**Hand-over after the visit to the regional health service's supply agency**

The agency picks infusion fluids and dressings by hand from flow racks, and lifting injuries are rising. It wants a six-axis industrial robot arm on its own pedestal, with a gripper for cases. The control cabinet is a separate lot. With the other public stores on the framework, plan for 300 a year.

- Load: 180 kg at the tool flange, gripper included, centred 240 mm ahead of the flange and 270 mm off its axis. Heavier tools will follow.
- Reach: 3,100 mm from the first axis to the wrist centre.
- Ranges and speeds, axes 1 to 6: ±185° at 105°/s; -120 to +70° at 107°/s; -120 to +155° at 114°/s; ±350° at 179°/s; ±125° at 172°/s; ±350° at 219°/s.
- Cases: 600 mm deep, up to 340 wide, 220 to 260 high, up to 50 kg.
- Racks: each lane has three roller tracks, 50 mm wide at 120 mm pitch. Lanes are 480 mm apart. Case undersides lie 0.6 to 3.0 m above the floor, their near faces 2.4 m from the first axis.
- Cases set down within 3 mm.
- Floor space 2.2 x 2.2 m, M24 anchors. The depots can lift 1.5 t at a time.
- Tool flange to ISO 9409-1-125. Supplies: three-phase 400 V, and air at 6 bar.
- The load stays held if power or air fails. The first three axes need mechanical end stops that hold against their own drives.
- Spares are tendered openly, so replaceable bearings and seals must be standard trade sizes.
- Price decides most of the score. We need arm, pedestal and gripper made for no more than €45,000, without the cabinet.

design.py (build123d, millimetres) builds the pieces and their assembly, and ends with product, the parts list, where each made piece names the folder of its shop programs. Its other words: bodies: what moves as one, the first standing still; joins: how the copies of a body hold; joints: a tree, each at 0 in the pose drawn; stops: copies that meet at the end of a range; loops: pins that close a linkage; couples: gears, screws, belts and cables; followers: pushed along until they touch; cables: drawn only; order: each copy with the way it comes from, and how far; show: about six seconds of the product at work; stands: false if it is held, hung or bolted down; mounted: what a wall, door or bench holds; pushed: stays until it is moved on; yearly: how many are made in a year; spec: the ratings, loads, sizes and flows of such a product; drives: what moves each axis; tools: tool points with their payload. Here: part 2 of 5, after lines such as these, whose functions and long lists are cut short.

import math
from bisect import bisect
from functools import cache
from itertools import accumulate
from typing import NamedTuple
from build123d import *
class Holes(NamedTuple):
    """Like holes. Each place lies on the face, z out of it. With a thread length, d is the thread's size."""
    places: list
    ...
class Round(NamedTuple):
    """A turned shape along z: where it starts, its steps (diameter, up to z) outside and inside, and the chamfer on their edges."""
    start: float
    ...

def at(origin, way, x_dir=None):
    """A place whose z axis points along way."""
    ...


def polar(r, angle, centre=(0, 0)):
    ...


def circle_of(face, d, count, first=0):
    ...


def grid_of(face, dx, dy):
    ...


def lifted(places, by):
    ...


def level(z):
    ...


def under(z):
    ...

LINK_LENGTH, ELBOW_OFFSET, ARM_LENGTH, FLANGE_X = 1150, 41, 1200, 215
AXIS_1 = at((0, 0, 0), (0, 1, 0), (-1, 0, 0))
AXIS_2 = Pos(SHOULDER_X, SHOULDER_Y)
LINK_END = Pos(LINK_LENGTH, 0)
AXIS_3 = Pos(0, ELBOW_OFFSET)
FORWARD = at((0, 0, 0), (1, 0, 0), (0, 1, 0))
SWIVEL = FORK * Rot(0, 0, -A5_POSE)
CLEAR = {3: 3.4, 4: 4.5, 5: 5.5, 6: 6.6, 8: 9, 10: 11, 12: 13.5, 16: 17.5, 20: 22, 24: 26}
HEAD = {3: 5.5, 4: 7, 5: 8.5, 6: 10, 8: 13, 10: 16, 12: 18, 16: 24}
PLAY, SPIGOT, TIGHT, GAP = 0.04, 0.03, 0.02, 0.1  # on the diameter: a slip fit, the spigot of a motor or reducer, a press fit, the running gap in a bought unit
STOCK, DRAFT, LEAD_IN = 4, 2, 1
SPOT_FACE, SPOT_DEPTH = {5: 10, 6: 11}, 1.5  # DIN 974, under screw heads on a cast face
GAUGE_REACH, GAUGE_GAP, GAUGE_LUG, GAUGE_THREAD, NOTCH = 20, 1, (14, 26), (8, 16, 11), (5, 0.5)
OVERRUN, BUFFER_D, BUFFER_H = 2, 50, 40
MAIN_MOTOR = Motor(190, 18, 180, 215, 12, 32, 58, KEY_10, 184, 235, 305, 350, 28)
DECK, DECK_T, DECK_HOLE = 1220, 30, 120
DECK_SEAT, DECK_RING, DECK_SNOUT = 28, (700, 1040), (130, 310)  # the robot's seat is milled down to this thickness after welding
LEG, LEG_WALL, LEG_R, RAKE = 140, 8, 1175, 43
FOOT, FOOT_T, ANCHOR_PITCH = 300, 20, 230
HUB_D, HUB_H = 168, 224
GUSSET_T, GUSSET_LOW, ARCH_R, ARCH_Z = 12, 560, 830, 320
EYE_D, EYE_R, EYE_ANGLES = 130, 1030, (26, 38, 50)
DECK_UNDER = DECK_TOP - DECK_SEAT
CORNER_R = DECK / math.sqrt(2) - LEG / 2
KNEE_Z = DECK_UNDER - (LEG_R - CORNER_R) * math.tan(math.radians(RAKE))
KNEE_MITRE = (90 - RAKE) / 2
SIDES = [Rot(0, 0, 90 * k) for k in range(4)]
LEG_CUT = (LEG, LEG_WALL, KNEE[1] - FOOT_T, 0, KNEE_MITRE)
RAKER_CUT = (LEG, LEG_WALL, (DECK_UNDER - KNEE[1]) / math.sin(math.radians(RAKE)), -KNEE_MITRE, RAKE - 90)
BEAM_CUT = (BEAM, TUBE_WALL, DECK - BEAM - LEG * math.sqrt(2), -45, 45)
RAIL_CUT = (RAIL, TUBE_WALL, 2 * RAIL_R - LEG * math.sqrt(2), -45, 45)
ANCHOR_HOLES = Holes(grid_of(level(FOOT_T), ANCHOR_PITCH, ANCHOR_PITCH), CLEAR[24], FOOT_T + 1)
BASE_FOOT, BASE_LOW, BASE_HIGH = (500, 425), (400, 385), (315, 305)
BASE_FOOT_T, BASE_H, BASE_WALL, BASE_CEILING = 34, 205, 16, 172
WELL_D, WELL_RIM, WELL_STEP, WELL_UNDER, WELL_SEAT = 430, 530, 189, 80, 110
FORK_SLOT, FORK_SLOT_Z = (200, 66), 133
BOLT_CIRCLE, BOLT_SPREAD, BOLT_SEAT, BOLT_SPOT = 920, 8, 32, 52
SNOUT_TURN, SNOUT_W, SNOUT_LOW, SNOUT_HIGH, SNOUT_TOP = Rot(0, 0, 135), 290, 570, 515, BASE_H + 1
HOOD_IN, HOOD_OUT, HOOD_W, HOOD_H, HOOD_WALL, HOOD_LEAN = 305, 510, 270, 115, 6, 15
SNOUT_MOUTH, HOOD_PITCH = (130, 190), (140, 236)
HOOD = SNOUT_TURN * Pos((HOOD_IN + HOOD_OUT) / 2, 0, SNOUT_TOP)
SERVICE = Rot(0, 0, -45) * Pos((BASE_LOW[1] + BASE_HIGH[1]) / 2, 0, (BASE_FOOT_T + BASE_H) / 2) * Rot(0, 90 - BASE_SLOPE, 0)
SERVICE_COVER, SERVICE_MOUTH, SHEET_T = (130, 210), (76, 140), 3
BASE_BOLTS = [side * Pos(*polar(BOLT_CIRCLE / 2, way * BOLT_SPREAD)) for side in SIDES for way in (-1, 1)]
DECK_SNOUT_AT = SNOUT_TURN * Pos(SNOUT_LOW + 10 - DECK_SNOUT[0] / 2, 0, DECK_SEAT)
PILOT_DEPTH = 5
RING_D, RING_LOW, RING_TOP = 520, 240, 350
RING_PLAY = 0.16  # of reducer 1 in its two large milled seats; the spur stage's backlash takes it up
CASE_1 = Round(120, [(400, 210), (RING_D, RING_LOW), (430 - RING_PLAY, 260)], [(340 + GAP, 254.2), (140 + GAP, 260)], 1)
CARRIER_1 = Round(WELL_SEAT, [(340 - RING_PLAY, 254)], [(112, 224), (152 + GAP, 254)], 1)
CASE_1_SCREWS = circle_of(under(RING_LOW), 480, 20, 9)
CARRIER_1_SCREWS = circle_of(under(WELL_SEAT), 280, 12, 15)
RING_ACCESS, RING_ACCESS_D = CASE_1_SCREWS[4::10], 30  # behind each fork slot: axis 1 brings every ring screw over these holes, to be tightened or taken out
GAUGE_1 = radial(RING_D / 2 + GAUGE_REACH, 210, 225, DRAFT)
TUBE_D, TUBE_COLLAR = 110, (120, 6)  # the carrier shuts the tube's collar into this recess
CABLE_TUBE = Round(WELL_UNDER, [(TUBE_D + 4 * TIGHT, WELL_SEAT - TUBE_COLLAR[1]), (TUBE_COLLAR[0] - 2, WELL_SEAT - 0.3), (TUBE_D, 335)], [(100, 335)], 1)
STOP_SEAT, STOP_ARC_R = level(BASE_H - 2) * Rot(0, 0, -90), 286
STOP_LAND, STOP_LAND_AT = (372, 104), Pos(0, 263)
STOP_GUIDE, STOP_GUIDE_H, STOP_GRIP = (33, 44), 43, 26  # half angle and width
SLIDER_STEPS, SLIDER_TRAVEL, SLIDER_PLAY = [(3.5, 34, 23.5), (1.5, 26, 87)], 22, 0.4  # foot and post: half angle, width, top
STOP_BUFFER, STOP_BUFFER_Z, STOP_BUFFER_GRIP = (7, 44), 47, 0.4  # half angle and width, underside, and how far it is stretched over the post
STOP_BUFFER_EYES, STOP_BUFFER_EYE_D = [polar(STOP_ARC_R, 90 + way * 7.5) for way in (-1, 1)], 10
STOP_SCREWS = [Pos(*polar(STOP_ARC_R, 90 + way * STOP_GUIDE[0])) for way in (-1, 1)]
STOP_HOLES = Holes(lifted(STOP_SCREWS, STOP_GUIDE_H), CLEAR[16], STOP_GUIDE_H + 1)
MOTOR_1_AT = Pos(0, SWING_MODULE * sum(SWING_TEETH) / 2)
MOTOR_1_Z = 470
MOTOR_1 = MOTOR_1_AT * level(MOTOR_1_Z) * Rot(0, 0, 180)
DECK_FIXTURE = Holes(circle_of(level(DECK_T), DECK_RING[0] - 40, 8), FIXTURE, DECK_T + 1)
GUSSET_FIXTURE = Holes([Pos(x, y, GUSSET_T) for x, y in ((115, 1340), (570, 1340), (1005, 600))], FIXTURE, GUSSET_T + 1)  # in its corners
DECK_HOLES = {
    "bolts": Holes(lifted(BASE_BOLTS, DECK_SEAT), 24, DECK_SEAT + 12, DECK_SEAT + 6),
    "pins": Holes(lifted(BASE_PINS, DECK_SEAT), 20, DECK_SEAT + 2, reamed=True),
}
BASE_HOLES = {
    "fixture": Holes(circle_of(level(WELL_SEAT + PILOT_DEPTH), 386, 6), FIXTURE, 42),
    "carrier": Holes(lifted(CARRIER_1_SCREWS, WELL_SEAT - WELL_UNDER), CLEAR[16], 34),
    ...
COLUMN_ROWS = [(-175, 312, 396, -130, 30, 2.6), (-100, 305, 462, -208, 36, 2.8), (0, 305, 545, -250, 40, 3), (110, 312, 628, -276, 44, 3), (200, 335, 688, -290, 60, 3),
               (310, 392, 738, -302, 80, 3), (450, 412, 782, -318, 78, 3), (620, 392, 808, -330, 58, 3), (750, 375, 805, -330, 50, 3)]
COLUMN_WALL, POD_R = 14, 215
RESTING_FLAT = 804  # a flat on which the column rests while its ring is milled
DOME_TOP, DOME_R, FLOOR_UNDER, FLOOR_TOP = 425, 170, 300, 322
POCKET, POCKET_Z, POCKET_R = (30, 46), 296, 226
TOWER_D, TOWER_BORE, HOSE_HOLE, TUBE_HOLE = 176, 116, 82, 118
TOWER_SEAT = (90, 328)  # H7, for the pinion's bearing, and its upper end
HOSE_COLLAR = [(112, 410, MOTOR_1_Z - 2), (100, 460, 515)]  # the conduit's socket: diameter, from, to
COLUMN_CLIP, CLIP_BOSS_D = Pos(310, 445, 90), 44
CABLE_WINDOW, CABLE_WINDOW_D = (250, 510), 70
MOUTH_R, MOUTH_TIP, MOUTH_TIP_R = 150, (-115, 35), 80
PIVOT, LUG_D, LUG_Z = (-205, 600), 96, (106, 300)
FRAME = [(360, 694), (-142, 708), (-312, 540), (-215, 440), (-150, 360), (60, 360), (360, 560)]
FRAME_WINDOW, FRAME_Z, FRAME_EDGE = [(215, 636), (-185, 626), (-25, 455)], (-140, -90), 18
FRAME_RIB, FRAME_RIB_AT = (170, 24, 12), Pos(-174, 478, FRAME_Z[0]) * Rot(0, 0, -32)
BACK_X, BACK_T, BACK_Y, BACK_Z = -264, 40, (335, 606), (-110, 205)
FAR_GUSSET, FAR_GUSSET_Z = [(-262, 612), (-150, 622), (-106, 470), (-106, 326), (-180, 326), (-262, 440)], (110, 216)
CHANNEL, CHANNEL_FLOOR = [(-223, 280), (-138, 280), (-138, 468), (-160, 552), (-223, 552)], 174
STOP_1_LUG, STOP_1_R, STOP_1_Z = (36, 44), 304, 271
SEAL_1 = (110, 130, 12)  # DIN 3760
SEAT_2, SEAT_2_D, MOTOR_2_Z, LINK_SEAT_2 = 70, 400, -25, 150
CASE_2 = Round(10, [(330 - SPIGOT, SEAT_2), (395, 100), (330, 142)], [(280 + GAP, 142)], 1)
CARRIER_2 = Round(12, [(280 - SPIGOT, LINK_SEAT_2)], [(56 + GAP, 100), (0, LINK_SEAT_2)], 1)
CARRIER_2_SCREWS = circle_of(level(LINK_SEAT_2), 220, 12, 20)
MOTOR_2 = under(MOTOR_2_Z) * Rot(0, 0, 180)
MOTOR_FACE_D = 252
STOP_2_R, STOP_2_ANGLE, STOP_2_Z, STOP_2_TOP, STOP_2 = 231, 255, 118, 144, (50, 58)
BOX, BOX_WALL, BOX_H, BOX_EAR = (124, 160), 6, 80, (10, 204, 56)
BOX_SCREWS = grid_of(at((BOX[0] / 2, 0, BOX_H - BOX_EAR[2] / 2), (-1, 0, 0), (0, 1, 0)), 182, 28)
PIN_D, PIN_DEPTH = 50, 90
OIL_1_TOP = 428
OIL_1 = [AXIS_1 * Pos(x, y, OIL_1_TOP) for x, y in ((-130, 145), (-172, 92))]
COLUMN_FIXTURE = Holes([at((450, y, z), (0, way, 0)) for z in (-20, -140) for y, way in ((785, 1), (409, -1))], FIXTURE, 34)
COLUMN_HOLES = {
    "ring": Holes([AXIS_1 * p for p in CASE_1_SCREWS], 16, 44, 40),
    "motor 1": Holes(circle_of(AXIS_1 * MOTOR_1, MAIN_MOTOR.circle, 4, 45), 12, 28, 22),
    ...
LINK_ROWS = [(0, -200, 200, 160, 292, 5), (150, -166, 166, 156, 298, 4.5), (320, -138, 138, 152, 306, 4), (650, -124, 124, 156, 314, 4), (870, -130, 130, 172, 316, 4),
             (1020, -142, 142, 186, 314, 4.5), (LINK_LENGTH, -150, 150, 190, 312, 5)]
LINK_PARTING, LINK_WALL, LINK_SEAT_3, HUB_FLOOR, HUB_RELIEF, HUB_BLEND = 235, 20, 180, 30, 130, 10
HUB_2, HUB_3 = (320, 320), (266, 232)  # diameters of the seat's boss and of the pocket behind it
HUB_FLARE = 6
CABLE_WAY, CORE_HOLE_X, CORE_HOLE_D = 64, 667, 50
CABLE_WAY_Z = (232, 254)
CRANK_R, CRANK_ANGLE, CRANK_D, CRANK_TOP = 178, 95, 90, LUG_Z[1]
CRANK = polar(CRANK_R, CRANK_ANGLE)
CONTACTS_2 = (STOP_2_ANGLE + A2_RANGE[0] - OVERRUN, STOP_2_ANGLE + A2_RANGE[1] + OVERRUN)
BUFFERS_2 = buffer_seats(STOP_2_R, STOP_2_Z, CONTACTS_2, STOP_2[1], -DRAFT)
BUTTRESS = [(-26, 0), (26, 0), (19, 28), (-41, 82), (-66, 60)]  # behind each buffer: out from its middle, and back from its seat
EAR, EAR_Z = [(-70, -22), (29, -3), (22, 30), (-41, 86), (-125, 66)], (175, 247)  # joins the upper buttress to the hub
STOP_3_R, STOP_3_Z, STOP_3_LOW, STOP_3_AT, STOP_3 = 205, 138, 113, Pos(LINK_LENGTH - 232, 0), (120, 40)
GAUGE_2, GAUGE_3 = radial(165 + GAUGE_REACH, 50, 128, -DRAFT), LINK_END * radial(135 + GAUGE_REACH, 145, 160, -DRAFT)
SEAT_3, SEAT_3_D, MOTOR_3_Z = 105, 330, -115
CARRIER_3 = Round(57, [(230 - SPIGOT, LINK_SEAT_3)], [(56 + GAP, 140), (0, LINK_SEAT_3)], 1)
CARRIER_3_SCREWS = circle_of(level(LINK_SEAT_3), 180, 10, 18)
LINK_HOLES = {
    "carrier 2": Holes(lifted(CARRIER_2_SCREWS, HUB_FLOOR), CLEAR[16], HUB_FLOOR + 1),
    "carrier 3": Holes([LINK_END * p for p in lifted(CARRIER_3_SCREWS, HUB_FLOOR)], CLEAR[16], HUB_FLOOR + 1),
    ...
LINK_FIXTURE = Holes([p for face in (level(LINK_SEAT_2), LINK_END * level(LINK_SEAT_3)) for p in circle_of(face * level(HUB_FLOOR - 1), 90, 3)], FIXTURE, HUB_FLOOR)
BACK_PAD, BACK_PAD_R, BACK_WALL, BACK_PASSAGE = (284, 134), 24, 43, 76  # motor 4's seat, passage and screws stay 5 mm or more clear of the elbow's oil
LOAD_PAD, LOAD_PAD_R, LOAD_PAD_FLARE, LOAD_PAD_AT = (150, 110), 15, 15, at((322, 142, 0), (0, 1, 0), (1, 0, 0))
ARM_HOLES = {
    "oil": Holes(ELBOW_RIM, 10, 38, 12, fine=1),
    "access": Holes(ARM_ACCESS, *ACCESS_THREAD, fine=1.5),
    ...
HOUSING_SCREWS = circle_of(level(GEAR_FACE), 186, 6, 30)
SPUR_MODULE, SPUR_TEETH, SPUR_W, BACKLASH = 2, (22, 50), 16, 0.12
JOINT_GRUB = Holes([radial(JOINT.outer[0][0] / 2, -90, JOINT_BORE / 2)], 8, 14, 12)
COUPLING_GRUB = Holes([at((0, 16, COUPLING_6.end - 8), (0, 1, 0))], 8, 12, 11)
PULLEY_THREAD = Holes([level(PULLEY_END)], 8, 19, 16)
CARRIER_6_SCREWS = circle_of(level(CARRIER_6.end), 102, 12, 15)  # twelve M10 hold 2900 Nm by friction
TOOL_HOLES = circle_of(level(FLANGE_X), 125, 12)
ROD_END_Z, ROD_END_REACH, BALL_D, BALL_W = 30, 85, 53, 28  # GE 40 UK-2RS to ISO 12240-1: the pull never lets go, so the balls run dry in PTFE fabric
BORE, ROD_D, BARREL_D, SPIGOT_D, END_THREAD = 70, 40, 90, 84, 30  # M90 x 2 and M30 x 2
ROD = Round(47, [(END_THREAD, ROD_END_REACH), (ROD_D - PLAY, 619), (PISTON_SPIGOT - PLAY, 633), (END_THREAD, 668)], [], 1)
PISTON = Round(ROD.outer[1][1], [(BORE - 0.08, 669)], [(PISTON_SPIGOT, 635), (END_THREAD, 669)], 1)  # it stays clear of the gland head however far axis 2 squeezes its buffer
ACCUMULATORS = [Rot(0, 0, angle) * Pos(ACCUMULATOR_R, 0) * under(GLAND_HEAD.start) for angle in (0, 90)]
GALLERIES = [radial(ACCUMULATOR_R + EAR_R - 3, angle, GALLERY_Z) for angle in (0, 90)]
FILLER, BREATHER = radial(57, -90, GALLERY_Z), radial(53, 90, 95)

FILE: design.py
HEAD_HOLES = {"filler": Holes([FILLER], 12, 34, 14, fine=1.5), "ports": Holes(ACCUMULATORS, 20, 48, 20, fine=1.5), "galleries": Holes(GALLERIES, 12, 100, 16, fine=1.5)}

# ---------------------------------------------------------------- boxes, hose and valve bracket
HOOD_L = HOOD_OUT - HOOD_IN
HOOD_FACE = Pos(HOOD_L / 2 - 4, 0) * Rot(0, -HOOD_LEAN, 0) * at((0, 0, 62), (1, 0, 0), (0, 1, 0))
SOCKET_PLATE, SOCKET_MOUTH, SOCKET_SCREWS = (176, 88), (136, 74), grid_of(Pos(), 160, 70)
# A size 24B bulkhead housing: panel cut-out 108 x 35, four M4 at 130 x 32, flange 140 x 43.
MOTOR_SOCKET_AT, MOTOR_SOCKET, DATA_SOCKET_AT, AIR_SOCKET_AT = Pos(0, 18), (108, 35), Pos(25, -22), Pos(-25, -22)
SOCKET_PITCH, SOCKET_FLANGE, SOCKET_PLATE_T = (130, 32), (140, 43, 4), 6
SOCKET_HOLES = [Holes(grid_of(MOTOR_SOCKET_AT * level(SOCKET_PLATE_T), *SOCKET_PITCH), 4, 10, 8), Holes(lifted([DATA_SOCKET_AT, AIR_SOCKET_AT], SOCKET_PLATE_T), 20, 11, 8, fine=1),
                Holes(lifted(SOCKET_SCREWS, SOCKET_PLATE_T), CLEAR[5], SOCKET_PLATE_T + 1)]
HOOD_FLANGE = 10
HOOD_HOLES = {
    "foot": Holes(grid_of(Pos(-12, 0, HOOD_FLANGE - SPOT_DEPTH), *HOOD_PITCH), CLEAR[6], HOOD_FLANGE),
    "plate": Holes([HOOD_FACE * p for p in SOCKET_SCREWS], 5, 16, 13),
}
BOARD, BOARD_T, BOARD_Z, BOARD_PITCH = (92, 122), 1.6, 26, (82, 112)
LID_SCREWS = grid_of(Pos(), BOX[0] - 14, BOX[1] - 14)
LID_GLANDS = [Pos(-20, y) for y in (-28, 20)]
BOARD_SOCKETS = [(-20, y) for y in (-38, -28, -18, 5, 15, 25, 35)]  # data, and resolvers 1 to 6
SERVICE_SOCKETS = [(-24, -52), (-24, -4)]
BOX_SOCKETS = [Pos(*place) * under(0) for place in SERVICE_SOCKETS]
CLAMP_FOOT = at((-6, BOX[1] / 2 - 1.5, 20), (0, 1, 0), (1, 0, 0))
BOX_HOLES = {
    "ears": Holes(lifted(BOX_SCREWS, BOX_EAR[0]), CLEAR[6], BOX_EAR[0] + 1),
    "lid": Holes(lifted(LID_SCREWS, BOX_H), 4, 15, 12),
    "board": Holes(grid_of(level(BOARD_Z), *BOARD_PITCH), 3, 11, 8.5),
    "sockets": Holes(BOX_SOCKETS, 20, 10, 8, fine=1),
    "clamp": Holes([CLAMP_FOOT], 10, 21, 18),
}
CONDUIT_D, CONDUIT_BORE, CONDUIT_R = 76, 68, 120
CONDUIT = [(0, 470, 0), (0, 965, 0), (-460, 505, 0), (-460, 505, 170)]
WEAR_RINGS = (0.3, 0.97)  # along the conduit
VALVE_BRACKET, BRACKET_T, BRACKET_R = (220, 180, 200), 6, 6  # length, reach across the arm, drop
VALVE_BRACKET_AT = LOAD_PAD_AT * Pos(0, -48)
BRACKET_SHELF, BRACKET_SHELF_AT, BRACKET_NECK = (280, 160), Pos(70, 80), 130
REEL_AT, REEL_D, REEL_Z, REEL_FEET, HOSE_D = Pos(100, 80, BRACKET_T), 196, (10, 86), grid_of(Pos(), 190, 100), 20  # six turns in two layers hold 2.5 m of hose
REEL_FOOT_H = 15
REEL_MOUTH = at((REEL_D / 2, REEL_D / 2 - 18, sum(REEL_Z) / 2), (1, 0, 0))
VALVE_FACE = VALVE_BRACKET_AT * at((0, VALVE_BRACKET[1], -105), (0, 1, 0), (1, 0, 0))
VALVE_BOX, VALVE_SCREWS = (176, 180, 70), grid_of(Pos(), 198, 120)
BRACKET_HOLES = [Holes([VALVE_BRACKET_AT.inverse() * p for p in lifted(ARM_HOLES["load"].places, BRACKET_T)], CLEAR[8], BRACKET_T + 1),
                 Holes([VALVE_BRACKET_AT.inverse() * VALVE_FACE * p for p in VALVE_SCREWS] + [REEL_AT * p for p in REEL_FEET], 6, BRACKET_T + 4, BRACKET_T + 2)]

# ---------------------------------------------------------------- gripper (x out from the flange)
TOOL = SWIVEL * Pos(FLANGE_X, 0)
GRIPPER_W, GRIPPER_Y, BACK_PLATE_T, PLATE_T, BRIDGE_T, TINE_T = 380, (-180, 170), 15, 6, 10, 20
GRIPPER_CUT = (20, 30)  # its upper rear corner is cut back, forward and down, to clear the arm when axis 5 draws out the lowest case
SIDE_PLATE = [(0, GRIPPER_Y[0]), (560, GRIPPER_Y[0]), (560, -60), (500, GRIPPER_Y[1]), (GRIPPER_CUT[0], GRIPPER_Y[1]), (0, GRIPPER_Y[1] - GRIPPER_CUT[1])]
SIDE_WINDOW, SIDE_SLOTS = [(150, -60), (505, -60), (455, 135), (190, 135)], [(170, -125), (360, -125)]
TINE_LENGTH, TINE_ROOT, TINE_W, TINES = 760, 130, 56, 4  # the tines pass between a rack's roller tracks, right under a 600 case, whose middle then lies under the pad
BRIDGE_L, CLAMP_STROKE = 490, (-30, 70)
BRIDGE_TOP = TOOL * at((0, GRIPPER_Y[1] + BRIDGE_T, 0), (0, 1, 0), (1, 0, 0))
CYLINDER_AT, CYLINDER, GUIDE_PITCH, GUIDE_D, GUIDE_END = Pos(380, 0), (78, 162, 149), 124, 20, -50
CYLINDER_PITCH = (100, 130)
CYLINDER_SCREWS = grid_of(CYLINDER_AT, *CYLINDER_PITCH)
TERMINAL_AT, TERMINAL = Pos(160, 0), (230, 90, 70)
TERMINAL_SCREWS = circle_of(TERMINAL_AT, 250, 2)
HOSE_CLIP, HOSE_CLIP_H = Pos(120, 160), 40  # takes the reel's pull off the valves
CLAMP_PAD, PAD_T, PAD_R, PAD_GRIP, PAD_SINK = (190, 190), 50, 30, 30, 32
GUIDES = circle_of(Pos(), GUIDE_PITCH, 2, 90)
CENTRING_DISC = Round(-6, [(80 - PLAY, 0), (25 + 2 * TIGHT, BACK_PLATE_T - 1)])
TOOL_SCREWS = lifted(TOOL_HOLES[1::2], BACK_PLATE_T - FLANGE_X)
BACK_PLATE_HOLES = [Holes(TOOL_SCREWS, CLEAR[10], BACK_PLATE_T + 1), Holes(lifted(TOOL_HOLES[:1], BACK_PLATE_T - FLANGE_X), 10, BACK_PLATE_T + 2, reamed=True), Holes([level(BACK_PLATE_T)], 25, BACK_PLATE_T + 2, reamed=True)]
BRIDGE_HOLES = [Holes(CYLINDER_SCREWS, 8, BRIDGE_T + 6, BRIDGE_T + 3), Holes(TERMINAL_SCREWS, 6, BRIDGE_T + 5, BRIDGE_T + 2), Holes([CYLINDER_AT * p for p in GUIDES], GUIDE_D + 4, BRIDGE_T + 1),
                Holes([HOSE_CLIP], 10, BRIDGE_T + 7, BRIDGE_T + 4)]
PAD_HOLES = Holes([p * under(-PAD_T) for p in GUIDES], CLEAR[10], PAD_T + 1)

# ---------------------------------------------------------------- holes of bought units
SHAFT_END_THREAD = Holes([under(-MAIN_MOTOR.reach)], 10, 28, 24)
ROD_END_THREAD = Holes([level(ROD_END_REACH)], END_THREAD, 42, 41, fine=2)
GUIDE_THREADS = Holes([guide * under(GUIDE_END) for guide in GUIDES], 10, 28, 24)
TAPPED = {
    "Swing carrier": Holes(CARRIER_1_SCREWS, 16, 34, 30),
    "Shoulder carrier": Holes(CARRIER_2_SCREWS, 16, 34, 30),
    "Elbow carrier": Holes(CARRIER_3_SCREWS, 16, 34, 30),
    "Roll case": Holes(HOUSING_SCREWS, 8, 19, 16),
    "Twist carrier": Holes(CARRIER_6_SCREWS, 10, 19, 16),
    "Universal joint": JOINT_GRUB, "Coupling": COUPLING_GRUB, "Main rotor": SHAFT_END_THREAD, "Bend input": PULLEY_THREAD, "Rod end": ROD_END_THREAD, "Clamp rods": GUIDE_THREADS,
}
# Threads cut on the lathe: male, diameter, pitch, from, to.
TURNED_THREADS = {
    "Barrel": [(True, BARREL_D, 2, 120, 148), (True, BARREL_D, 2, 495, 467)],
    "Barrel cap": [(True, END_THREAD, 2, 47, 81), (False, BARREL_D, 2, 143, 121)],
    "Gland head": [(False, BARREL_D, 2, 472, 494)],
    "Piston rod": [(True, END_THREAD, 2, 47, 81), (True, END_THREAD, 2, ROD.end, 637)],
    "Piston": [(False, END_THREAD, 2, PISTON.inner[0][1], PISTON.end)],
}


# ================================================================ features that many pieces share
UP, DOWN = (Align.CENTER, Align.CENTER, Align.MIN), (Align.CENTER, Align.CENTER, Align.MAX)
CUT = Mode.SUBTRACT


def flank(shape, inside=False):
    """The (r, z) corners along the outside or the bore of a turned shape, each standing edge chamfered but those of a screw's hole deep inside."""
    steps = (shape.inner or [(0, shape.end)]) if inside else shape.outer
    way, points, z = -1 if inside else 1, [], shape.start
    for k, (d, to) in enumerate(steps):
        rises = [way * (d - steps[j][0]) / 2 * (d > 12 or not inside) if 0 <= j < len(steps) else d for j in (k - 1, k + 1)]
        first, last = (max(min(shape.chamfer, rise), 0) if d else 0 for rise in rises)
        points += [(d / 2 - way * first, z), (d / 2, z + first), (d / 2, to - last), (d / 2 - way * last, to)]
        z = to
    return [p for k, p in enumerate(points) if k == 0 or math.dist(p, points[k - 1]) > 1e-6]


def polygon(points, place=Pos()):
    return Face(Wire.make_polygon(points)).moved(place)


def half_section(shape):
    bore = flank(shape, inside=True)
    return polygon([(r, 0, z) for r, z in flank(shape) + bore[::-1]])


def disc(d, z0, z1, place=Pos(), draft=0):
    """A round boss or bore from z0, where it is d across, to z1; draft narrows it toward z1."""
    start, height = Plane(place * (level(z0) if z1 > z0 else under(z0))), abs(z1 - z0)
    return Solid.make_cone(d / 2, d / 2 - height * math.tan(math.radians(draft)), height, start) if draft else Solid.make_cylinder(d / 2, height, start)


def oblong(w, h, r, place=Pos()):
    face = Face.make_rect(w, h)
    return face.fillet_2d(r, face.vertices()).moved(place)


def skin(*faces):
    return Solid.make_loft([face.outer_wire() for face in faces], ruled=True)


def pad(size, r, z0, z1, place=Pos(), draft=0):
    """A boss or window with round corners from z0, where it has that size, to z1."""
    less = abs(z1 - z0) * math.tan(math.radians(draft))
    start = oblong(*size, r, place * level(z0))
    if not draft:
        return Solid.extrude(start, Plane(place).z_dir * (z1 - z0))
    return skin(start, oblong(size[0] - 2 * less, size[1] - 2 * less, r - less, place * level(z1)))


def drafted(face, r, root, tip, draft=DRAFT):
    """A lug with corners of radius r that has that level outline, and narrows with the draft from the height root to tip."""
    slope = math.copysign(math.tan(math.radians(draft)), root - tip)
    rises = [z - face.center().Z for z in (root, tip)]
    ends = [Face(face.outer_wire().offset_2d(slope * rise, Kind.INTERSECTION)).moved(level(rise)) for rise in rises]
    return skin(*[end.fillet_2d(r, end.vertices()) for end in ends])


def rounded(points, r):
    face = polygon(points)
    return face.fillet_2d(r, face.vertices())


def gauge_lug(gauge, root):
    """The cast lug behind a radial gauge's seat, from the height root."""
    out, z = Plane(gauge).z_dir, gauge.position.Z
    outline = Face.make_rect(*GAUGE_LUG).moved(at(gauge.position, (0, 0, 1), (out.X, out.Y, 0)) * Pos(-GAUGE_LUG[0] / 2, 0))
    return drafted(outline, 3, root, z + math.copysign(GAUGE_LUG[1] / 2 - 1, z - root))


def beside_buffer(seat, contact, out, back):
    """A point level with a buffer's seat: so far out from the seat, away from the joint's axis, and back from it."""
    toward = Plane(seat).z_dir
    return seat.position + polar(out, contact) - Vector(toward.X, toward.Y).normalized() * back


def two_circles(r0, centre, r1, place=Pos()):
    """The outline round a circle at the origin and a second one at centre."""
    along = math.degrees(math.atan2(centre[1], centre[0]))
    spread = math.degrees(math.acos((r0 - r1) / math.hypot(*centre)))
    big = [polar(r0, along + angle) for angle in (spread, 180, -spread)]
    small = [polar(r1, along + angle, centre) for angle in (-spread, 0, spread)]
    edges = [Edge.make_three_point_arc(*big), Edge.make_line(big[2], small[0]), Edge.make_three_point_arc(*small), Edge.make_line(small[2], big[0])]
    return Face(Wire(edges)).moved(place)


def revolved(corners):
    """What a half section of (radius, height) sweeps about z."""
    return Solid.revolve(polygon([(r, 0, z) for r, z in corners]), 360, Axis.Z)


def seat(d, depth, face, lead=LEAD_IN):
    """Bores a seat into that face, with its lead-in."""
    add(face * revolved([(0, 0), (d / 2 + lead, 0), (d / 2, -lead), (d / 2, -depth), (0, -depth)]), mode=CUT)


def drill(*groups):
    """Drills, and taps where the holes have a thread; blind holes end in the drill's point."""
    bores = []
    for holes in groups:
        r, point = holes.drill / 2, holes.drill / 2 / math.tan(math.radians(59))
        mouth = [(holes.d / 2, 0), (holes.d / 2, -holes.thread), (r, -holes.thread)] if holes.thread else [(r, 0)]
        bore = revolved([(0, 0), *mouth, (r, -holes.depth), (0, -holes.depth - point)])
        bores += [place * bore for place in holes.places]
    add(bores, mode=CUT)


def section(x, y0, y1, z0, z1, n, mid):
    """A link's outline across x: widest on the parting at mid, with draft to both sides. n: 2 an ellipse, 6 nearly square."""
    y, half, edges = (y0 + y1) / 2, (y1 - y0) / 2, []
    for high in (z1 - mid, z0 - mid):
        lean = min(math.tan(math.radians(1.5)) * abs(high), 0.6 * half)
        turns = [k * math.pi / 400 for k in range(401)]
        rise = [abs(math.sin(t)) ** (2 / n) if 0 < k < 400 else 0 for k, t in enumerate(turns)]
        fine = [Vector(x, y + (half - lean * r) * math.copysign(abs(math.cos(t)) ** (2 / n), math.cos(t)), mid + high * r) for t, r in zip(turns, rise)]
        run = [0, *accumulate((b - a).length for a, b in zip(fine, fine[1:]))]
        spots = [(bisect(run, s := run[-1] * k / 12) - 1, s) for k in range(1, 12)]
        points = [fine[0], *(fine[i] + (fine[i + 1] - fine[i]) * ((s - run[i]) / (run[i + 1] - run[i])) for i, s in spots), fine[-1]]
        ways = [Vector(0, -lean, way * high).normalized() * (run[-1] / 12) for way in (1, -1)]
        edges.append(Edge.make_spline(points, ways, parameters=list(range(13)), scale=False))
    return Wire(edges)


def hub_end(row, way):
    """Rows that close a link round the joint's axis, which lies in that row."""
    x, y0, y1, z0, z1, n, mid = row
    y, r, rows = (y0 + y1) / 2, (y1 - y0) / 2, []
    for f in (0.99, 0.97, 0.93, 0.87, 0.8, 0.7, 0.6, 0.5, 0.4, 0.3, 0.2, 0.12):
        out = math.sqrt(1 - f * f)
        deep = (1 - out ** n) ** (1 / n)
        rows.append((x + way * r * out, y - r * f, y + r * f, mid + (z0 - mid) * deep, mid + (z1 - mid) * deep, 2.4 + (n - 2.4) * f * f, mid))
    return rows[::way]


def even(rows, count):
    """Rows at even steps, on curves that pass through the given ones and never overshoot them."""
    steps = [math.hypot(b[0] - a[0], max(abs(v - u) for u, v in zip(a[1:5], b[1:5]))) for a, b in zip(rows, rows[1:])]
    rates = [[(v - u) / h for u, v in zip(a, b)] for a, b, h in zip(rows, rows[1:], steps)]
    slopes = [rates[0], *([2 * p * q / (p + q) if p * q > 0 else 0 for p, q in zip(a, b)] for a, b in zip(rates, rates[1:])), rates[-1]]
    out = []
    for i in range(count):
        s, k = i * sum(steps) / (count - 1), 0
        while k < len(steps) - 1 and s > steps[k]:
            s, k = s - steps[k], k + 1
        t, h = s / steps[k], steps[k]
        out.append([(1 + 2 * t) * (1 - t) ** 2 * a + t * (1 - t) ** 2 * h * p + t * t * (3 - 2 * t) * b + t * t * (t - 1) * h * q for a, b, p, q in zip(rows[k], rows[k + 1], slopes[k], slopes[k + 1])])
    return out


def body(rows, mid=0, wall=0, hubs=(), count=30):
    """A smooth solid through rows, or with wall the room inside it. hubs: -1 closes the start and 1 the end round a joint."""
    rows = [(x, y0 + wall, y1 - wall, z0 + wall, z1 - wall, n, mid) for x, y0, y1, z0, z1, n in rows]
    rows = (hub_end(rows[0], -1) if -1 in hubs else []) + rows + (hub_end(rows[-1], 1) if 1 in hubs else [])
    return Solid.make_loft([section(*row) for row in even(rows, count)])


def turned(shape, grooves=(), recesses=()):
    """Revolves a turned shape, and cuts its grooves outside and its recesses in the bore."""
    revolve(half_section(shape), Axis.Z)
    for cuts, edge in ((grooves, max(d for d, _ in shape.outer)), (recesses, 0)):
        for d, z0, z1 in cuts:
            revolve(polygon([(d / 2, 0, z0), (edge, 0, z0), (edge, 0, z1), (d / 2, 0, z1)]), Axis.Z, mode=CUT)


def key_floor(key, d, z):
    """Where a key lies in its shaft: on the +x side, along z."""
    return at((d / 2 - key.sunk, 0, z), (1, 0, 0), (0, 0, 1))


def key_outline(key):
    with BuildSketch() as outline:
        SlotOverall(key.length, key.w)
    return outline.sketch.face()


def key_seats(keys, mode=CUT):
    for key, d, z in keys:
        extrude(key_outline(key).moved(key_floor(key, d, z)), key.h, mode=mode)


def keyway_reach(key, d):
    return d / 2 + key.h - key.sunk + 0.3


def keyway(key, d, z0, z1):
    with Locations((0, 0, z0)):
        Box(keyway_reach(key, d), key.w, z1 - z0, align=(Align.MIN, Align.CENTER, Align.MIN), mode=CUT)


def counterbore(places, size, depth):
    with Locations(*places):
        Cylinder(HEAD[size] / 2 + 0.5, depth, align=UP, mode=CUT)


def spot_face(places, size):
    with Locations(*places):
        Cylinder(SPOT_FACE[size] / 2, SPOT_DEPTH + 1, align=UP, mode=CUT)


def tooth_gap(module, teeth, backlash):
    """The gap between two involute teeth of 20 degrees, about +x, with the gear's axis at the origin."""
    pitch_r, pressure = module * teeth / 2, math.radians(20)
    base, root, top = pitch_r * math.cos(pressure), pitch_r - 1.25 * module, pitch_r + 1.15 * module
    involute = lambda r: math.tan(math.acos(base / r)) - math.acos(base / r)
    half = lambda r: math.degrees((math.pi * module / 2 + backlash) / (2 * pitch_r) + involute(r) - involute(pitch_r))
    radii = [max(base, root) + (top - max(base, root)) * k / 5 for k in range(6)]
    flanks = [[Vector(polar(r, way * half(r))) for r in radii] for way in (-1, 1)]
    feet = [Vector(polar(root, way * half(base))) for way in (-1, 1)] if root < base else []
    floor = [flanks[0][0], *feet, flanks[1][0]]
    return Face(Wire([*map(Edge.make_spline, flanks), Edge.make_line(flanks[0][-1], flanks[1][-1]), *map(Edge.make_line, floor, floor[1:])]))


def cut_teeth(module, teeth, z0, z1):
    """Spur teeth, the first on +x."""
    gap = Solid.extrude(tooth_gap(module, teeth, BACKLASH).moved(level(z0)), (0, 0, z1 - z0))
    with PolarLocations(0, teeth, 180 / teeth):
        add(gap, mode=CUT)


# ================================================================ pedestal
def mitred_tube(side, wall, length, start, end):
    """Square tube along z, mitred across x."""
    lean = [side * math.tan(math.radians(angle)) for angle in (start, end)]
    with BuildPart() as tube:
        with BuildSketch(Plane.XY.offset(-side)):
            RectangleRounded(side, side, 2 * wall)
            RectangleRounded(side - 2 * wall, side - 2 * wall, wall, mode=CUT)
        extrude(amount=length + 2 * side)
        with BuildSketch(Plane.XZ):
            Polygon((-side, -lean[0]), (side, lean[0]), (side, length + lean[1]), (-side, length - lean[1]), align=None)
        extrude(amount=side, both=True, mode=Mode.INTERSECT)
    return tube.part


def make_leg():
    return mitred_tube(*LEG_CUT)


def make_raker():
    return mitred_tube(*RAKER_CUT)


def make_top_beam():
    return mitred_tube(*BEAM_CUT)


def make_rail():
    return mitred_tube(*RAIL_CUT)


def make_hub_tube():
    with BuildPart() as hub:
        with BuildSketch():
            Circle(HUB_D / 2)
            Circle(HUB_D / 2 - LEG_WALL, mode=CUT)
        extrude(amount=HUB_H)
    return hub.part


def make_foot_plate():
    with BuildPart() as foot:
        with BuildSketch():
            RectangleRounded(FOOT, FOOT, 20)
            Circle(20, mode=CUT)  # vents the leg
        extrude(amount=FOOT_T)
        drill(ANCHOR_HOLES)
    return foot.part


def deck_outline():
    with BuildSketch() as outline:
        Rectangle(DECK, DECK)
        chamfer(outline.vertices(), LEG / math.sqrt(2))
        Circle(DECK_HOLE / 2, mode=CUT)
    return outline.sketch


def make_deck():
    with BuildPart() as deck:
        extrude(deck_outline(), DECK_T)
        with BuildSketch(Plane.XY.offset(DECK_SEAT)):
            Circle(DECK_RING[1] / 2)
            Circle(DECK_RING[0] / 2, mode=CUT)
        extrude(amount=DECK_T - DECK_SEAT, mode=CUT)
        add(pad(DECK_SNOUT, 10, 0, DECK_T - DECK_SEAT, DECK_SNOUT_AT), mode=CUT)
        drill(DECK_FIXTURE, *DECK_HOLES.values())
    return deck.part


def gusset_outline():
    inner_top = CORNER_R - LEG / math.sin(math.radians(RAKE))
    inner_knee = KNEE_Z - LEG * math.tan(math.radians(KNEE_MITRE))
    with BuildSketch() as outline:
        Polygon((HUB_D / 2, GUSSET_LOW), (LEG_R - LEG, GUSSET_LOW), (LEG_R - LEG, inner_knee), (inner_top, DECK_UNDER), (HUB_D / 2, DECK_UNDER), align=None)
        with Locations((0, ARCH_Z)):
            Circle(ARCH_R, mode=CUT)
            with Locations(*[polar(EYE_R, angle) for angle in EYE_ANGLES]):
                Circle(EYE_D / 2, mode=CUT)
    return outline.sketch


def make_gusset():
    with BuildPart() as gusset:
        extrude(gusset_outline(), GUSSET_T)
        drill(GUSSET_FIXTURE)
    return gusset.part


# ================================================================ base frame
def octagon(size, z, r, less=0):
    corner, side = size[0] - less, size[1] - less
    half = side * math.sqrt(2) - corner
    face = polygon([(turn * Pos(corner, way * half)).position for turn in SIDES for way in (-1, 1)])
    return face.fillet_2d(r, face.vertices()).moved(level(z))


def base_section(z, less=0):
    t = (z - BASE_FOOT_T) / (BASE_H - BASE_FOOT_T)
    return octagon([low + (high - low) * t for low, high in zip(BASE_LOW, BASE_HIGH)], z, 50 - less, less)


def snout_section(z, less=0):
    reach = SNOUT_LOW + (SNOUT_HIGH - SNOUT_LOW) * z / BASE_H - less
    width, root = SNOUT_W - 2 * less - 2 * z * math.tan(math.radians(DRAFT)), WELL_RIM / 2 + 8 + less * z / BASE_H
    return oblong(reach - root, width, 30 - less, SNOUT_TURN * Pos((reach + root) / 2, 0, z))


@cache
def base_skin():
    """The bell as cast, with stock on its sole, its seat and the snout."""
    with BuildPart() as bell:
        loft([octagon(BASE_FOOT, -STOCK, 40), octagon(BASE_FOOT, BASE_FOOT_T, 38, 2)])
        fillet(bell.edges().group_by(Axis.Z)[-1], 5)
        loft([base_section(BASE_FOOT_T - 8), base_section(BASE_H)])
        fillet(bell.edges(Select.NEW), 12)
        fillet(bell.edges().group_by(Axis.Z)[-1], 14)
        loft([snout_section(-STOCK), snout_section(BASE_H + STOCK)])
        add(disc(WELL_RIM, WELL_STEP, BASE_H + STOCK, draft=-10), mode=CUT)
        add(disc(WELL_D, WELL_SEAT + PILOT_DEPTH, BASE_H, draft=-DRAFT), mode=CUT)
        add(gauge_lug(GAUGE_1, WELL_STEP - 2))
    return bell.part


@cache
def base_room():
    """The hollow under the bell, with the two fork slots, the service opening and the cables' two ways."""
    with BuildPart() as room:
        loft([base_section(-STOCK, BASE_WALL), base_section(BASE_CEILING, BASE_WALL)])
        loft([snout_section(-STOCK, BASE_WALL), snout_section(BASE_CEILING + 8, BASE_WALL)])
        add(disc(WELL_D + 2 * BASE_WALL + 6, BASE_H, WELL_UNDER - STOCK, draft=DRAFT), mode=CUT)
        add([pad(FORK_SLOT, 18, BASE_HIGH[0] - 20, BASE_LOW[0], at((0, 0, FORK_SLOT_Z), (0, way, 0), (1, 0, 0))) for way in (-1, 1)])
        add(pad(SERVICE_MOUTH, 18, -BASE_WALL - 8, 8, SERVICE))
        add(disc(CABLE_TUBE.inner[0][0], WELL_UNDER - 2 * STOCK, BASE_H))
        add([disc(RING_ACCESS_D, RING_LOW - WELL_STEP - 1, RING_LOW - WELL_SEAT, screw) for screw in RING_ACCESS])
        add(pad(SNOUT_MOUTH, 20, -40, STOCK, HOOD, -DRAFT))
    return room.part


def make_base_frame():
    with BuildPart() as base:
        add(base_skin())
        add(base_room(), mode=CUT)
        split(bisect_by=Plane.XY)
        add(pad((SNOUT_HIGH, SNOUT_W + 4), 2, 0, STOCK, HOOD), mode=CUT)
        add(disc(CARRIER_1.outer[0][0] + RING_PLAY, WELL_UNDER - STOCK, WELL_UNDER), mode=CUT)
        seat(CARRIER_1.outer[0][0] + RING_PLAY, PILOT_DEPTH, level(WELL_SEAT + PILOT_DEPTH))
        add(disc(TUBE_COLLAR[0], WELL_SEAT, WELL_SEAT - TUBE_COLLAR[1]), mode=CUT)
        seat(TUBE_D, WELL_SEAT - WELL_UNDER, level(WELL_SEAT - TUBE_COLLAR[1]))
        add(pad(STOP_LAND, 10, 0, STOCK, STOP_SEAT * STOP_LAND_AT), mode=CUT)
        with Locations(*lifted(BASE_BOLTS, BASE_FOOT_T)):
            Cylinder(BOLT_SPOT / 2, BASE_FOOT_T - BOLT_SEAT, align=DOWN, mode=CUT)
        drill(*BASE_HOLES.values())
    return base.part


def stop_arc(half, width):
    with BuildSketch() as arc:
        SlotArc(Edge.make_circle(STOP_ARC_R, start_angle=90 - half, end_angle=90 + half), width)
    return arc.sketch.face()


def slider_ways():
    """The outlines of the pocket for the slider's foot, and of the slot whose ends stop its post."""
    return [stop_arc(half + SLIDER_TRAVEL + spare, width + SLIDER_PLAY) for (half, width, _), spare in zip(SLIDER_STEPS, (0.2, 0))]


def make_stop_guide():
    pocket, slot = slider_ways()
    with BuildPart() as guide:
        extrude(stop_arc(*STOP_GUIDE), STOP_GUIDE_H)
        extrude(pocket, SLIDER_STEPS[0][2] + SLIDER_PLAY, mode=CUT)
        extrude(slot, STOP_GUIDE_H, mode=CUT)
        drill(STOP_HOLES)
        counterbore(lifted(STOP_SCREWS, STOP_GRIP), 16, STOP_GUIDE_H)
    return guide.part


def make_stop_slider():
    with BuildPart() as slider:
        for half, width, top in SLIDER_STEPS:
            extrude(stop_arc(half, width), top)
    return slider.part


def make_stop_buffer():
    half, width, top = SLIDER_STEPS[1]
    with BuildPart() as buffer:
        with BuildSketch(Plane.XY.offset(STOP_BUFFER_Z)):
            add(stop_arc(*STOP_BUFFER))
            add(stop_arc(half, width - STOP_BUFFER_GRIP), mode=CUT)
            with Locations(*STOP_BUFFER_EYES):
                Circle(STOP_BUFFER_EYE_D / 2, mode=CUT)
        extrude(amount=top - STOP_BUFFER_Z)
    return buffer.part


# ================================================================ rotating column
def dome(less, low):
    """The half section of the ring and its crown."""
    r, top = RING_D / 2 - less, DOME_TOP - less
    with BuildSketch(Plane.XY) as half:
        with BuildLine():
            Polyline((DOME_R, top), (0, top), (0, low), (r, low), (r, RING_TOP))
            TangentArc((r, RING_TOP), (DOME_R, top), tangent=(-0.1, 1))
        make_face()
    return half.sketch


def channel():
    return Solid.extrude(rounded(CHANNEL, 18), (0, 0, CHANNEL_FLOOR))


def rear_bracket():
    with BuildPart() as frame:
        with BuildSketch(Plane.XY.offset(FRAME_Z[0])) as outline:
            Polygon(*FRAME, align=None)
            Polygon(*FRAME_WINDOW, align=None, mode=CUT)
            fillet(outline.vertices(), FRAME_EDGE + 4)
        extrude(amount=FRAME_Z[1] - FRAME_Z[0])
        fillet(frame.edges().filter_by(Plane.XY), FRAME_EDGE)
        add(pad(FRAME_RIB[:2], 11, 1, -FRAME_RIB[2], FRAME_RIB_AT, 20))
    with BuildPart() as gusset:
        with BuildSketch(Plane.XY.offset(FAR_GUSSET_Z[0])) as outline:
            Polygon(*FAR_GUSSET[::-1], align=None)
            fillet(outline.vertices(), 14)
        extrude(amount=FAR_GUSSET_Z[1] - FAR_GUSSET_Z[0])
        fillet(gusset.edges().filter_by(Plane.XY), 10)
        add(channel(), mode=CUT)
    with BuildPart() as wall:
        with BuildSketch(Plane.YZ.offset(BACK_X)) as outline:
            Polygon((BACK_Y[0], -50), (BACK_Y[0] + 170, BACK_Z[0]), (BACK_Y[1] - 30, BACK_Z[0]), (BACK_Y[1], BACK_Z[1]), (BACK_Y[0] + 110, BACK_Z[1]), (BACK_Y[0], 80), align=None)
            fillet(outline.vertices(), 20)
        extrude(amount=BACK_T)
        fillet(wall.edges().filter_by(Plane.YZ), 8)
    return [frame.part, gusset.part, wall.part, disc(LUG_D, LUG_Z[1] + STOCK, LUG_Z[0], Pos(*PIVOT), -DRAFT)]


def motor_tower():
    """Carries motor 1: a square flange on a round neck."""
    flange = pad((MAIN_MOTOR.square + 4,) * 2, 22, MOTOR_1_Z - 34, MOTOR_1_Z + STOCK, AXIS_1 * MOTOR_1_AT)
    return [flange, disc(TOWER_D, FLOOR_UNDER + 4, MOTOR_1_Z - 20, AXIS_1 * MOTOR_1_AT)]


def column_mouth(z0, z1):
    """The egg-shaped opening round motor 2."""
    return Solid.extrude(two_circles(MOUTH_R, MOUTH_TIP, MOUTH_TIP_R, AXIS_2 * level(z0)), (0, 0, z1 - z0))


@cache
def column_skin():
    stop = polar(STOP_2_R, STOP_2_ANGLE)
    with BuildPart() as column:
        add(body(COLUMN_ROWS, hubs=(1,), count=36))
        revolve(dome(0, RING_LOW - STOCK), Axis.Y)
        split(bisect_by=Plane(AXIS_1 * level(RESTING_FLAT)), keep=Keep.BOTTOM)
        add(disc(SEAT_2_D, SEAT_2 + STOCK, -10, AXIS_2, -DRAFT))
        add(motor_tower())
        add([disc(*step, AXIS_1) for step in HOSE_COLLAR])
        add(disc(CLIP_BOSS_D, STOCK, -45, COLUMN_CLIP, -5))
        for part in rear_bracket():
            add(part)
        add([disc(30, 0, -30, port) for port in OIL_1])
        extrude(two_circles(STOP_2[0] / 2, polar(-62, STOP_2_ANGLE), 52, AXIS_2 * Pos(*stop, -16)), SEAT_2 + 10, (0, 0, 1))
        add(drafted(Face.make_rect(*STOP_2).moved(AXIS_2 * Pos(*stop, STOP_2_Z) * Rot(0, 0, STOP_2_ANGLE)), 8, 0, STOP_2_TOP))
        add(pad(STOP_1_LUG, 8, RING_D / 2 - 10, STOP_1_R, at((0, STOP_1_Z, 0), (1, 0, 0), (0, 0, 1))))
    return column.part

@cache
def column_room():
    """The hollow of the shoulder and the crown, with its openings."""
    with BuildPart() as room:
        add(body(COLUMN_ROWS[1:], wall=COLUMN_WALL, hubs=(1,)))
        revolve(dome(COLUMN_WALL + 2, FLOOR_UNDER), Axis.Y)
        split(bisect_by=Plane(AXIS_1 * level(FLOOR_TOP)))
        add(disc(2 * POD_R - COLUMN_WALL, MOTOR_2_Z - STOCK, SEAT_2 + 30, AXIS_2), mode=CUT)
        add(disc(TOWER_D - 20, FLOOR_UNDER, MOTOR_1_Z, AXIS_1 * MOTOR_1_AT), mode=CUT)
        add([disc(26, 0, FLOOR_UNDER - OIL_1_TOP, port) for port in OIL_1], mode=CUT)
        add(disc(*HOSE_COLLAR[1], AXIS_1), mode=CUT)
        add(pad((RING_D / 2, RING_D / 2), 4, FLOOR_UNDER, DOME_TOP, AXIS_1 * Pos(RING_D / 4 + 2 - FAR_GUSSET[3][0], RING_D / 4 + 2 + FAR_GUSSET_Z[0])) - channel(), mode=CUT)
        add(disc(CLIP_BOSS_D - 4, 0, -46, COLUMN_CLIP), mode=CUT)
        add(column_mouth(-150, -380))
        add(disc(TUBE_HOLE, FLOOR_UNDER - 10, FLOOR_TOP + 10, AXIS_1))
        add(disc(HOSE_HOLE, FLOOR_TOP, 610, AXIS_1))
        add(disc(CABLE_WINDOW_D, 0, 110, Pos(*CABLE_WINDOW)))
    return room.part


@cache
def column_casting():
    with BuildPart() as column:
        add(column_skin())
        add(column_room(), mode=CUT)
        add(disc(CASE_1.outer[-1][0] + RING_PLAY - 2 * STOCK, RING_LOW - STOCK, FLOOR_UNDER, AXIS_1), mode=CUT)
        add(disc(TOWER_BORE, TOWER_SEAT[1], MOTOR_1_Z + STOCK, AXIS_1 * MOTOR_1_AT), mode=CUT)
        add(disc(TOWER_SEAT[0] - 2 * STOCK, FLOOR_UNDER - 10, TOWER_SEAT[1], AXIS_1 * MOTOR_1_AT), mode=CUT)
        add(disc(TOWER_SEAT[0] + STOCK, TOWER_SEAT[1], TOWER_SEAT[1] - 12, AXIS_1 * MOTOR_1_AT, 30), mode=CUT)  # the bearing's lead-in
        add(disc(CASE_2.outer[0][0] + SPIGOT - 2 * STOCK, SEAT_2 + STOCK, CASE_2.start - 5, AXIS_2, DRAFT), mode=CUT)
        add(disc(MAIN_MOTOR.pilot - 2 * STOCK, MOTOR_2_Z - 10, SEAT_2, AXIS_2), mode=CUT)
        add(disc(PIN_D - 2 * STOCK, LUG_Z[0] - 1, LUG_Z[1] + STOCK, Pos(*PIVOT)), mode=CUT)
        add([pad(POCKET[::-1], 12, POCKET_R, RING_D / 2 + 12, AXIS_1 * at((0, 0, POCKET_Z), (screw.position.X, screw.position.Y, 0), (0, 0, 1))) for screw in CASE_1_SCREWS], mode=CUT)
    return column.part


def make_rotating_column():
    faced = [(SEAT_2_D + 6, AXIS_2 * level(SEAT_2)), (MOTOR_FACE_D + 6, AXIS_2 * MOTOR_2), (LUG_D + 6, Pos(*PIVOT, LUG_Z[1])), (CLIP_BOSS_D + 8, COLUMN_CLIP)]
    with BuildPart() as column:
        add(column_casting())
        split(bisect_by=Plane(AXIS_1 * level(RING_LOW)))
        add([pad((MAIN_MOTOR.square + 6,) * 2, 12, 0, STOCK + 1, AXIS_1 * MOTOR_1), *[disc(d, 0, STOCK + 1, face) for d, face in faced]], mode=CUT)
        seat(CASE_1.outer[-1][0] + RING_PLAY, CASE_1.end + 2 - RING_LOW, AXIS_1 * under(RING_LOW))
        seat(SEAL_1[1], SEAL_1[2], AXIS_1 * under(FLOOR_UNDER))
        seat(TOWER_SEAT[0], TOWER_SEAT[1] - FLOOR_UNDER, AXIS_1 * MOTOR_1_AT * under(FLOOR_UNDER))
        seat(MAIN_MOTOR.pilot, PILOT_DEPTH, AXIS_1 * MOTOR_1)
        seat(CASE_2.outer[0][0] + SPIGOT, SEAT_2 - CASE_2.start + 1, AXIS_2 * level(SEAT_2))
        seat(MAIN_MOTOR.pilot, 40, AXIS_2 * MOTOR_2)
        seat(PIN_D, PIN_DEPTH + 2, Pos(*PIVOT, LUG_Z[1]))
        drill(COLUMN_FIXTURE, *COLUMN_HOLES.values())
    return column.part


# ================================================================ link arm
LINK_HUBS = [(Pos(), LINK_SEAT_2, HUB_2, CARRIER_2), (LINK_END, LINK_SEAT_3, HUB_3, CARRIER_3)]


@cache
def link_skin():
    buttresses = [[beside_buffer(place, contact, *corner) for corner in BUTTRESS] for place, contact in zip(BUFFERS_2, CONTACTS_2)]
    ear = [beside_buffer(BUFFERS_2[0], CONTACTS_2[0], *corner) for corner in EAR]
    with BuildPart() as link:
        add(body(LINK_ROWS, LINK_PARTING, hubs=(-1, 1), count=56))
        for hub, z, (boss, _), _ in LINK_HUBS:
            add(disc(boss, z - PILOT_DEPTH - STOCK, LINK_PARTING - 15, hub, -HUB_FLARE))
            fillet(link.edges(Select.NEW), HUB_BLEND)
            add(disc(HUB_RELIEF, z - PILOT_DEPTH - STOCK, z + 1, hub, 10), mode=CUT)
        add([disc(CRANK_D, LINK_PARTING, end, Pos(*CRANK), DRAFT) for end in (176, CRANK_TOP + STOCK)])
        add([drafted(polygon(ear, level(k * 2 * (LINK_PARTING - STOP_2_Z))), 12, LINK_PARTING, end) for k, end in enumerate(EAR_Z)])
        add([drafted(polygon(corners), 5, LINK_PARTING - 30, STOP_2_Z - BUFFER_D / 2 - 1) for corners in buttresses])
        add(drafted(Face.make_rect(*STOP_3).moved(STOP_3_AT * level(STOP_3_Z)), 8, LINK_PARTING - 30, STOP_3_LOW))
        add([gauge_lug(gauge, LINK_PARTING - 20) for gauge in (GAUGE_2, GAUGE_3)])
    return link.part


def link_pockets(top):
    """The pocket in each hub, up to that height; the crank's boss stands in the first."""
    with BuildPart() as pockets:
        for hub, z, (_, pocket), _ in LINK_HUBS:
            add(disc(pocket, z + HUB_FLOOR + STOCK, top, hub))
            add(disc(HUB_RELIEF, z + HUB_FLOOR + STOCK, z + HUB_FLOOR - 1, hub, 10))
        add(disc(CRANK_D - 6, LINK_SEAT_2, CRANK_TOP + STOCK, Pos(*CRANK)), mode=CUT)
        add(disc(PIN_D - 2 * STOCK, 190, CRANK_TOP + STOCK, Pos(*CRANK)))
    return pockets.part


def link_core_hole():
    return disc(CORE_HOLE_D + 4, LINK_PARTING - 20, 110, Pos(CORE_HOLE_X, 0), DRAFT)


@cache
def link_room():
    """The hollow between the hubs, with a cable way into each pocket."""
    with BuildPart() as room:
        add(body(LINK_ROWS, LINK_PARTING, LINK_WALL))
        with Locations((LINK_LENGTH / 2 + 10, 0, LINK_PARTING)):
            Box(LINK_LENGTH - 160, 500, 500, mode=Mode.INTERSECT)
        add([disc(pocket + 2 * LINK_WALL - 4, 0, 400, hub) for hub, _, (_, pocket), _ in LINK_HUBS], mode=CUT)
        add(disc(CABLE_WAY, 120, 220, level(CABLE_WAY_Z[0]) * FORWARD))
        add(disc(CABLE_WAY, LINK_LENGTH - 170, LINK_LENGTH - 80, level(CABLE_WAY_Z[1]) * FORWARD))
        add(link_core_hole())
    return room.part


def make_link_arm():
    with BuildPart() as link:
        add(link_skin())
        add(link_pockets(330), mode=CUT)
        add(link_room(), mode=CUT)
        for hub, z, (boss, pocket), carrier in LINK_HUBS:
            add(disc(boss + 6, z - PILOT_DEPTH, z - PILOT_DEPTH - STOCK - 1, hub), mode=CUT)
            seat(carrier.outer[0][0] + SPIGOT, PILOT_DEPTH, hub * under(z - PILOT_DEPTH))
            add(disc(carrier.outer[0][0] + SPIGOT - 22, z + HUB_FLOOR, z + HUB_FLOOR + STOCK + 1, hub), mode=CUT)
        add(disc(CRANK_D, CRANK_TOP, CRANK_TOP + STOCK + 1, Pos(*CRANK)), mode=CUT)
        seat(PIN_D, PIN_DEPTH + 2, Pos(*CRANK, CRANK_TOP))
        drill(LINK_FIXTURE, *LINK_HOLES.values())
    return link.part


# ================================================================ arm
def behind_arm(x):
    """The room that motors 4 and 5 take from the elbow's drum."""
    return pad((BACK_PAD[0] + 20, BACK_PAD[1] + 1), 2, x, x - 30, FORWARD)


def elbow_section():
    """The half section of the elbow's drum, as cast."""
    with BuildSketch(Plane(AXIS_3 * Rot(90, 0, 0))) as half:
        Polygon((0, MOTOR_3_Z - STOCK), (MOTOR_FACE_D / 2, MOTOR_3_Z - STOCK), (MOTOR_FACE_D / 2 + 4, MOTOR_3_Z + 26), (SEAT_3_D / 2 + 4, 0), (SEAT_3_D / 2, SEAT_3 + STOCK), (0, SEAT_3 + STOCK), align=None)
    return half.sketch
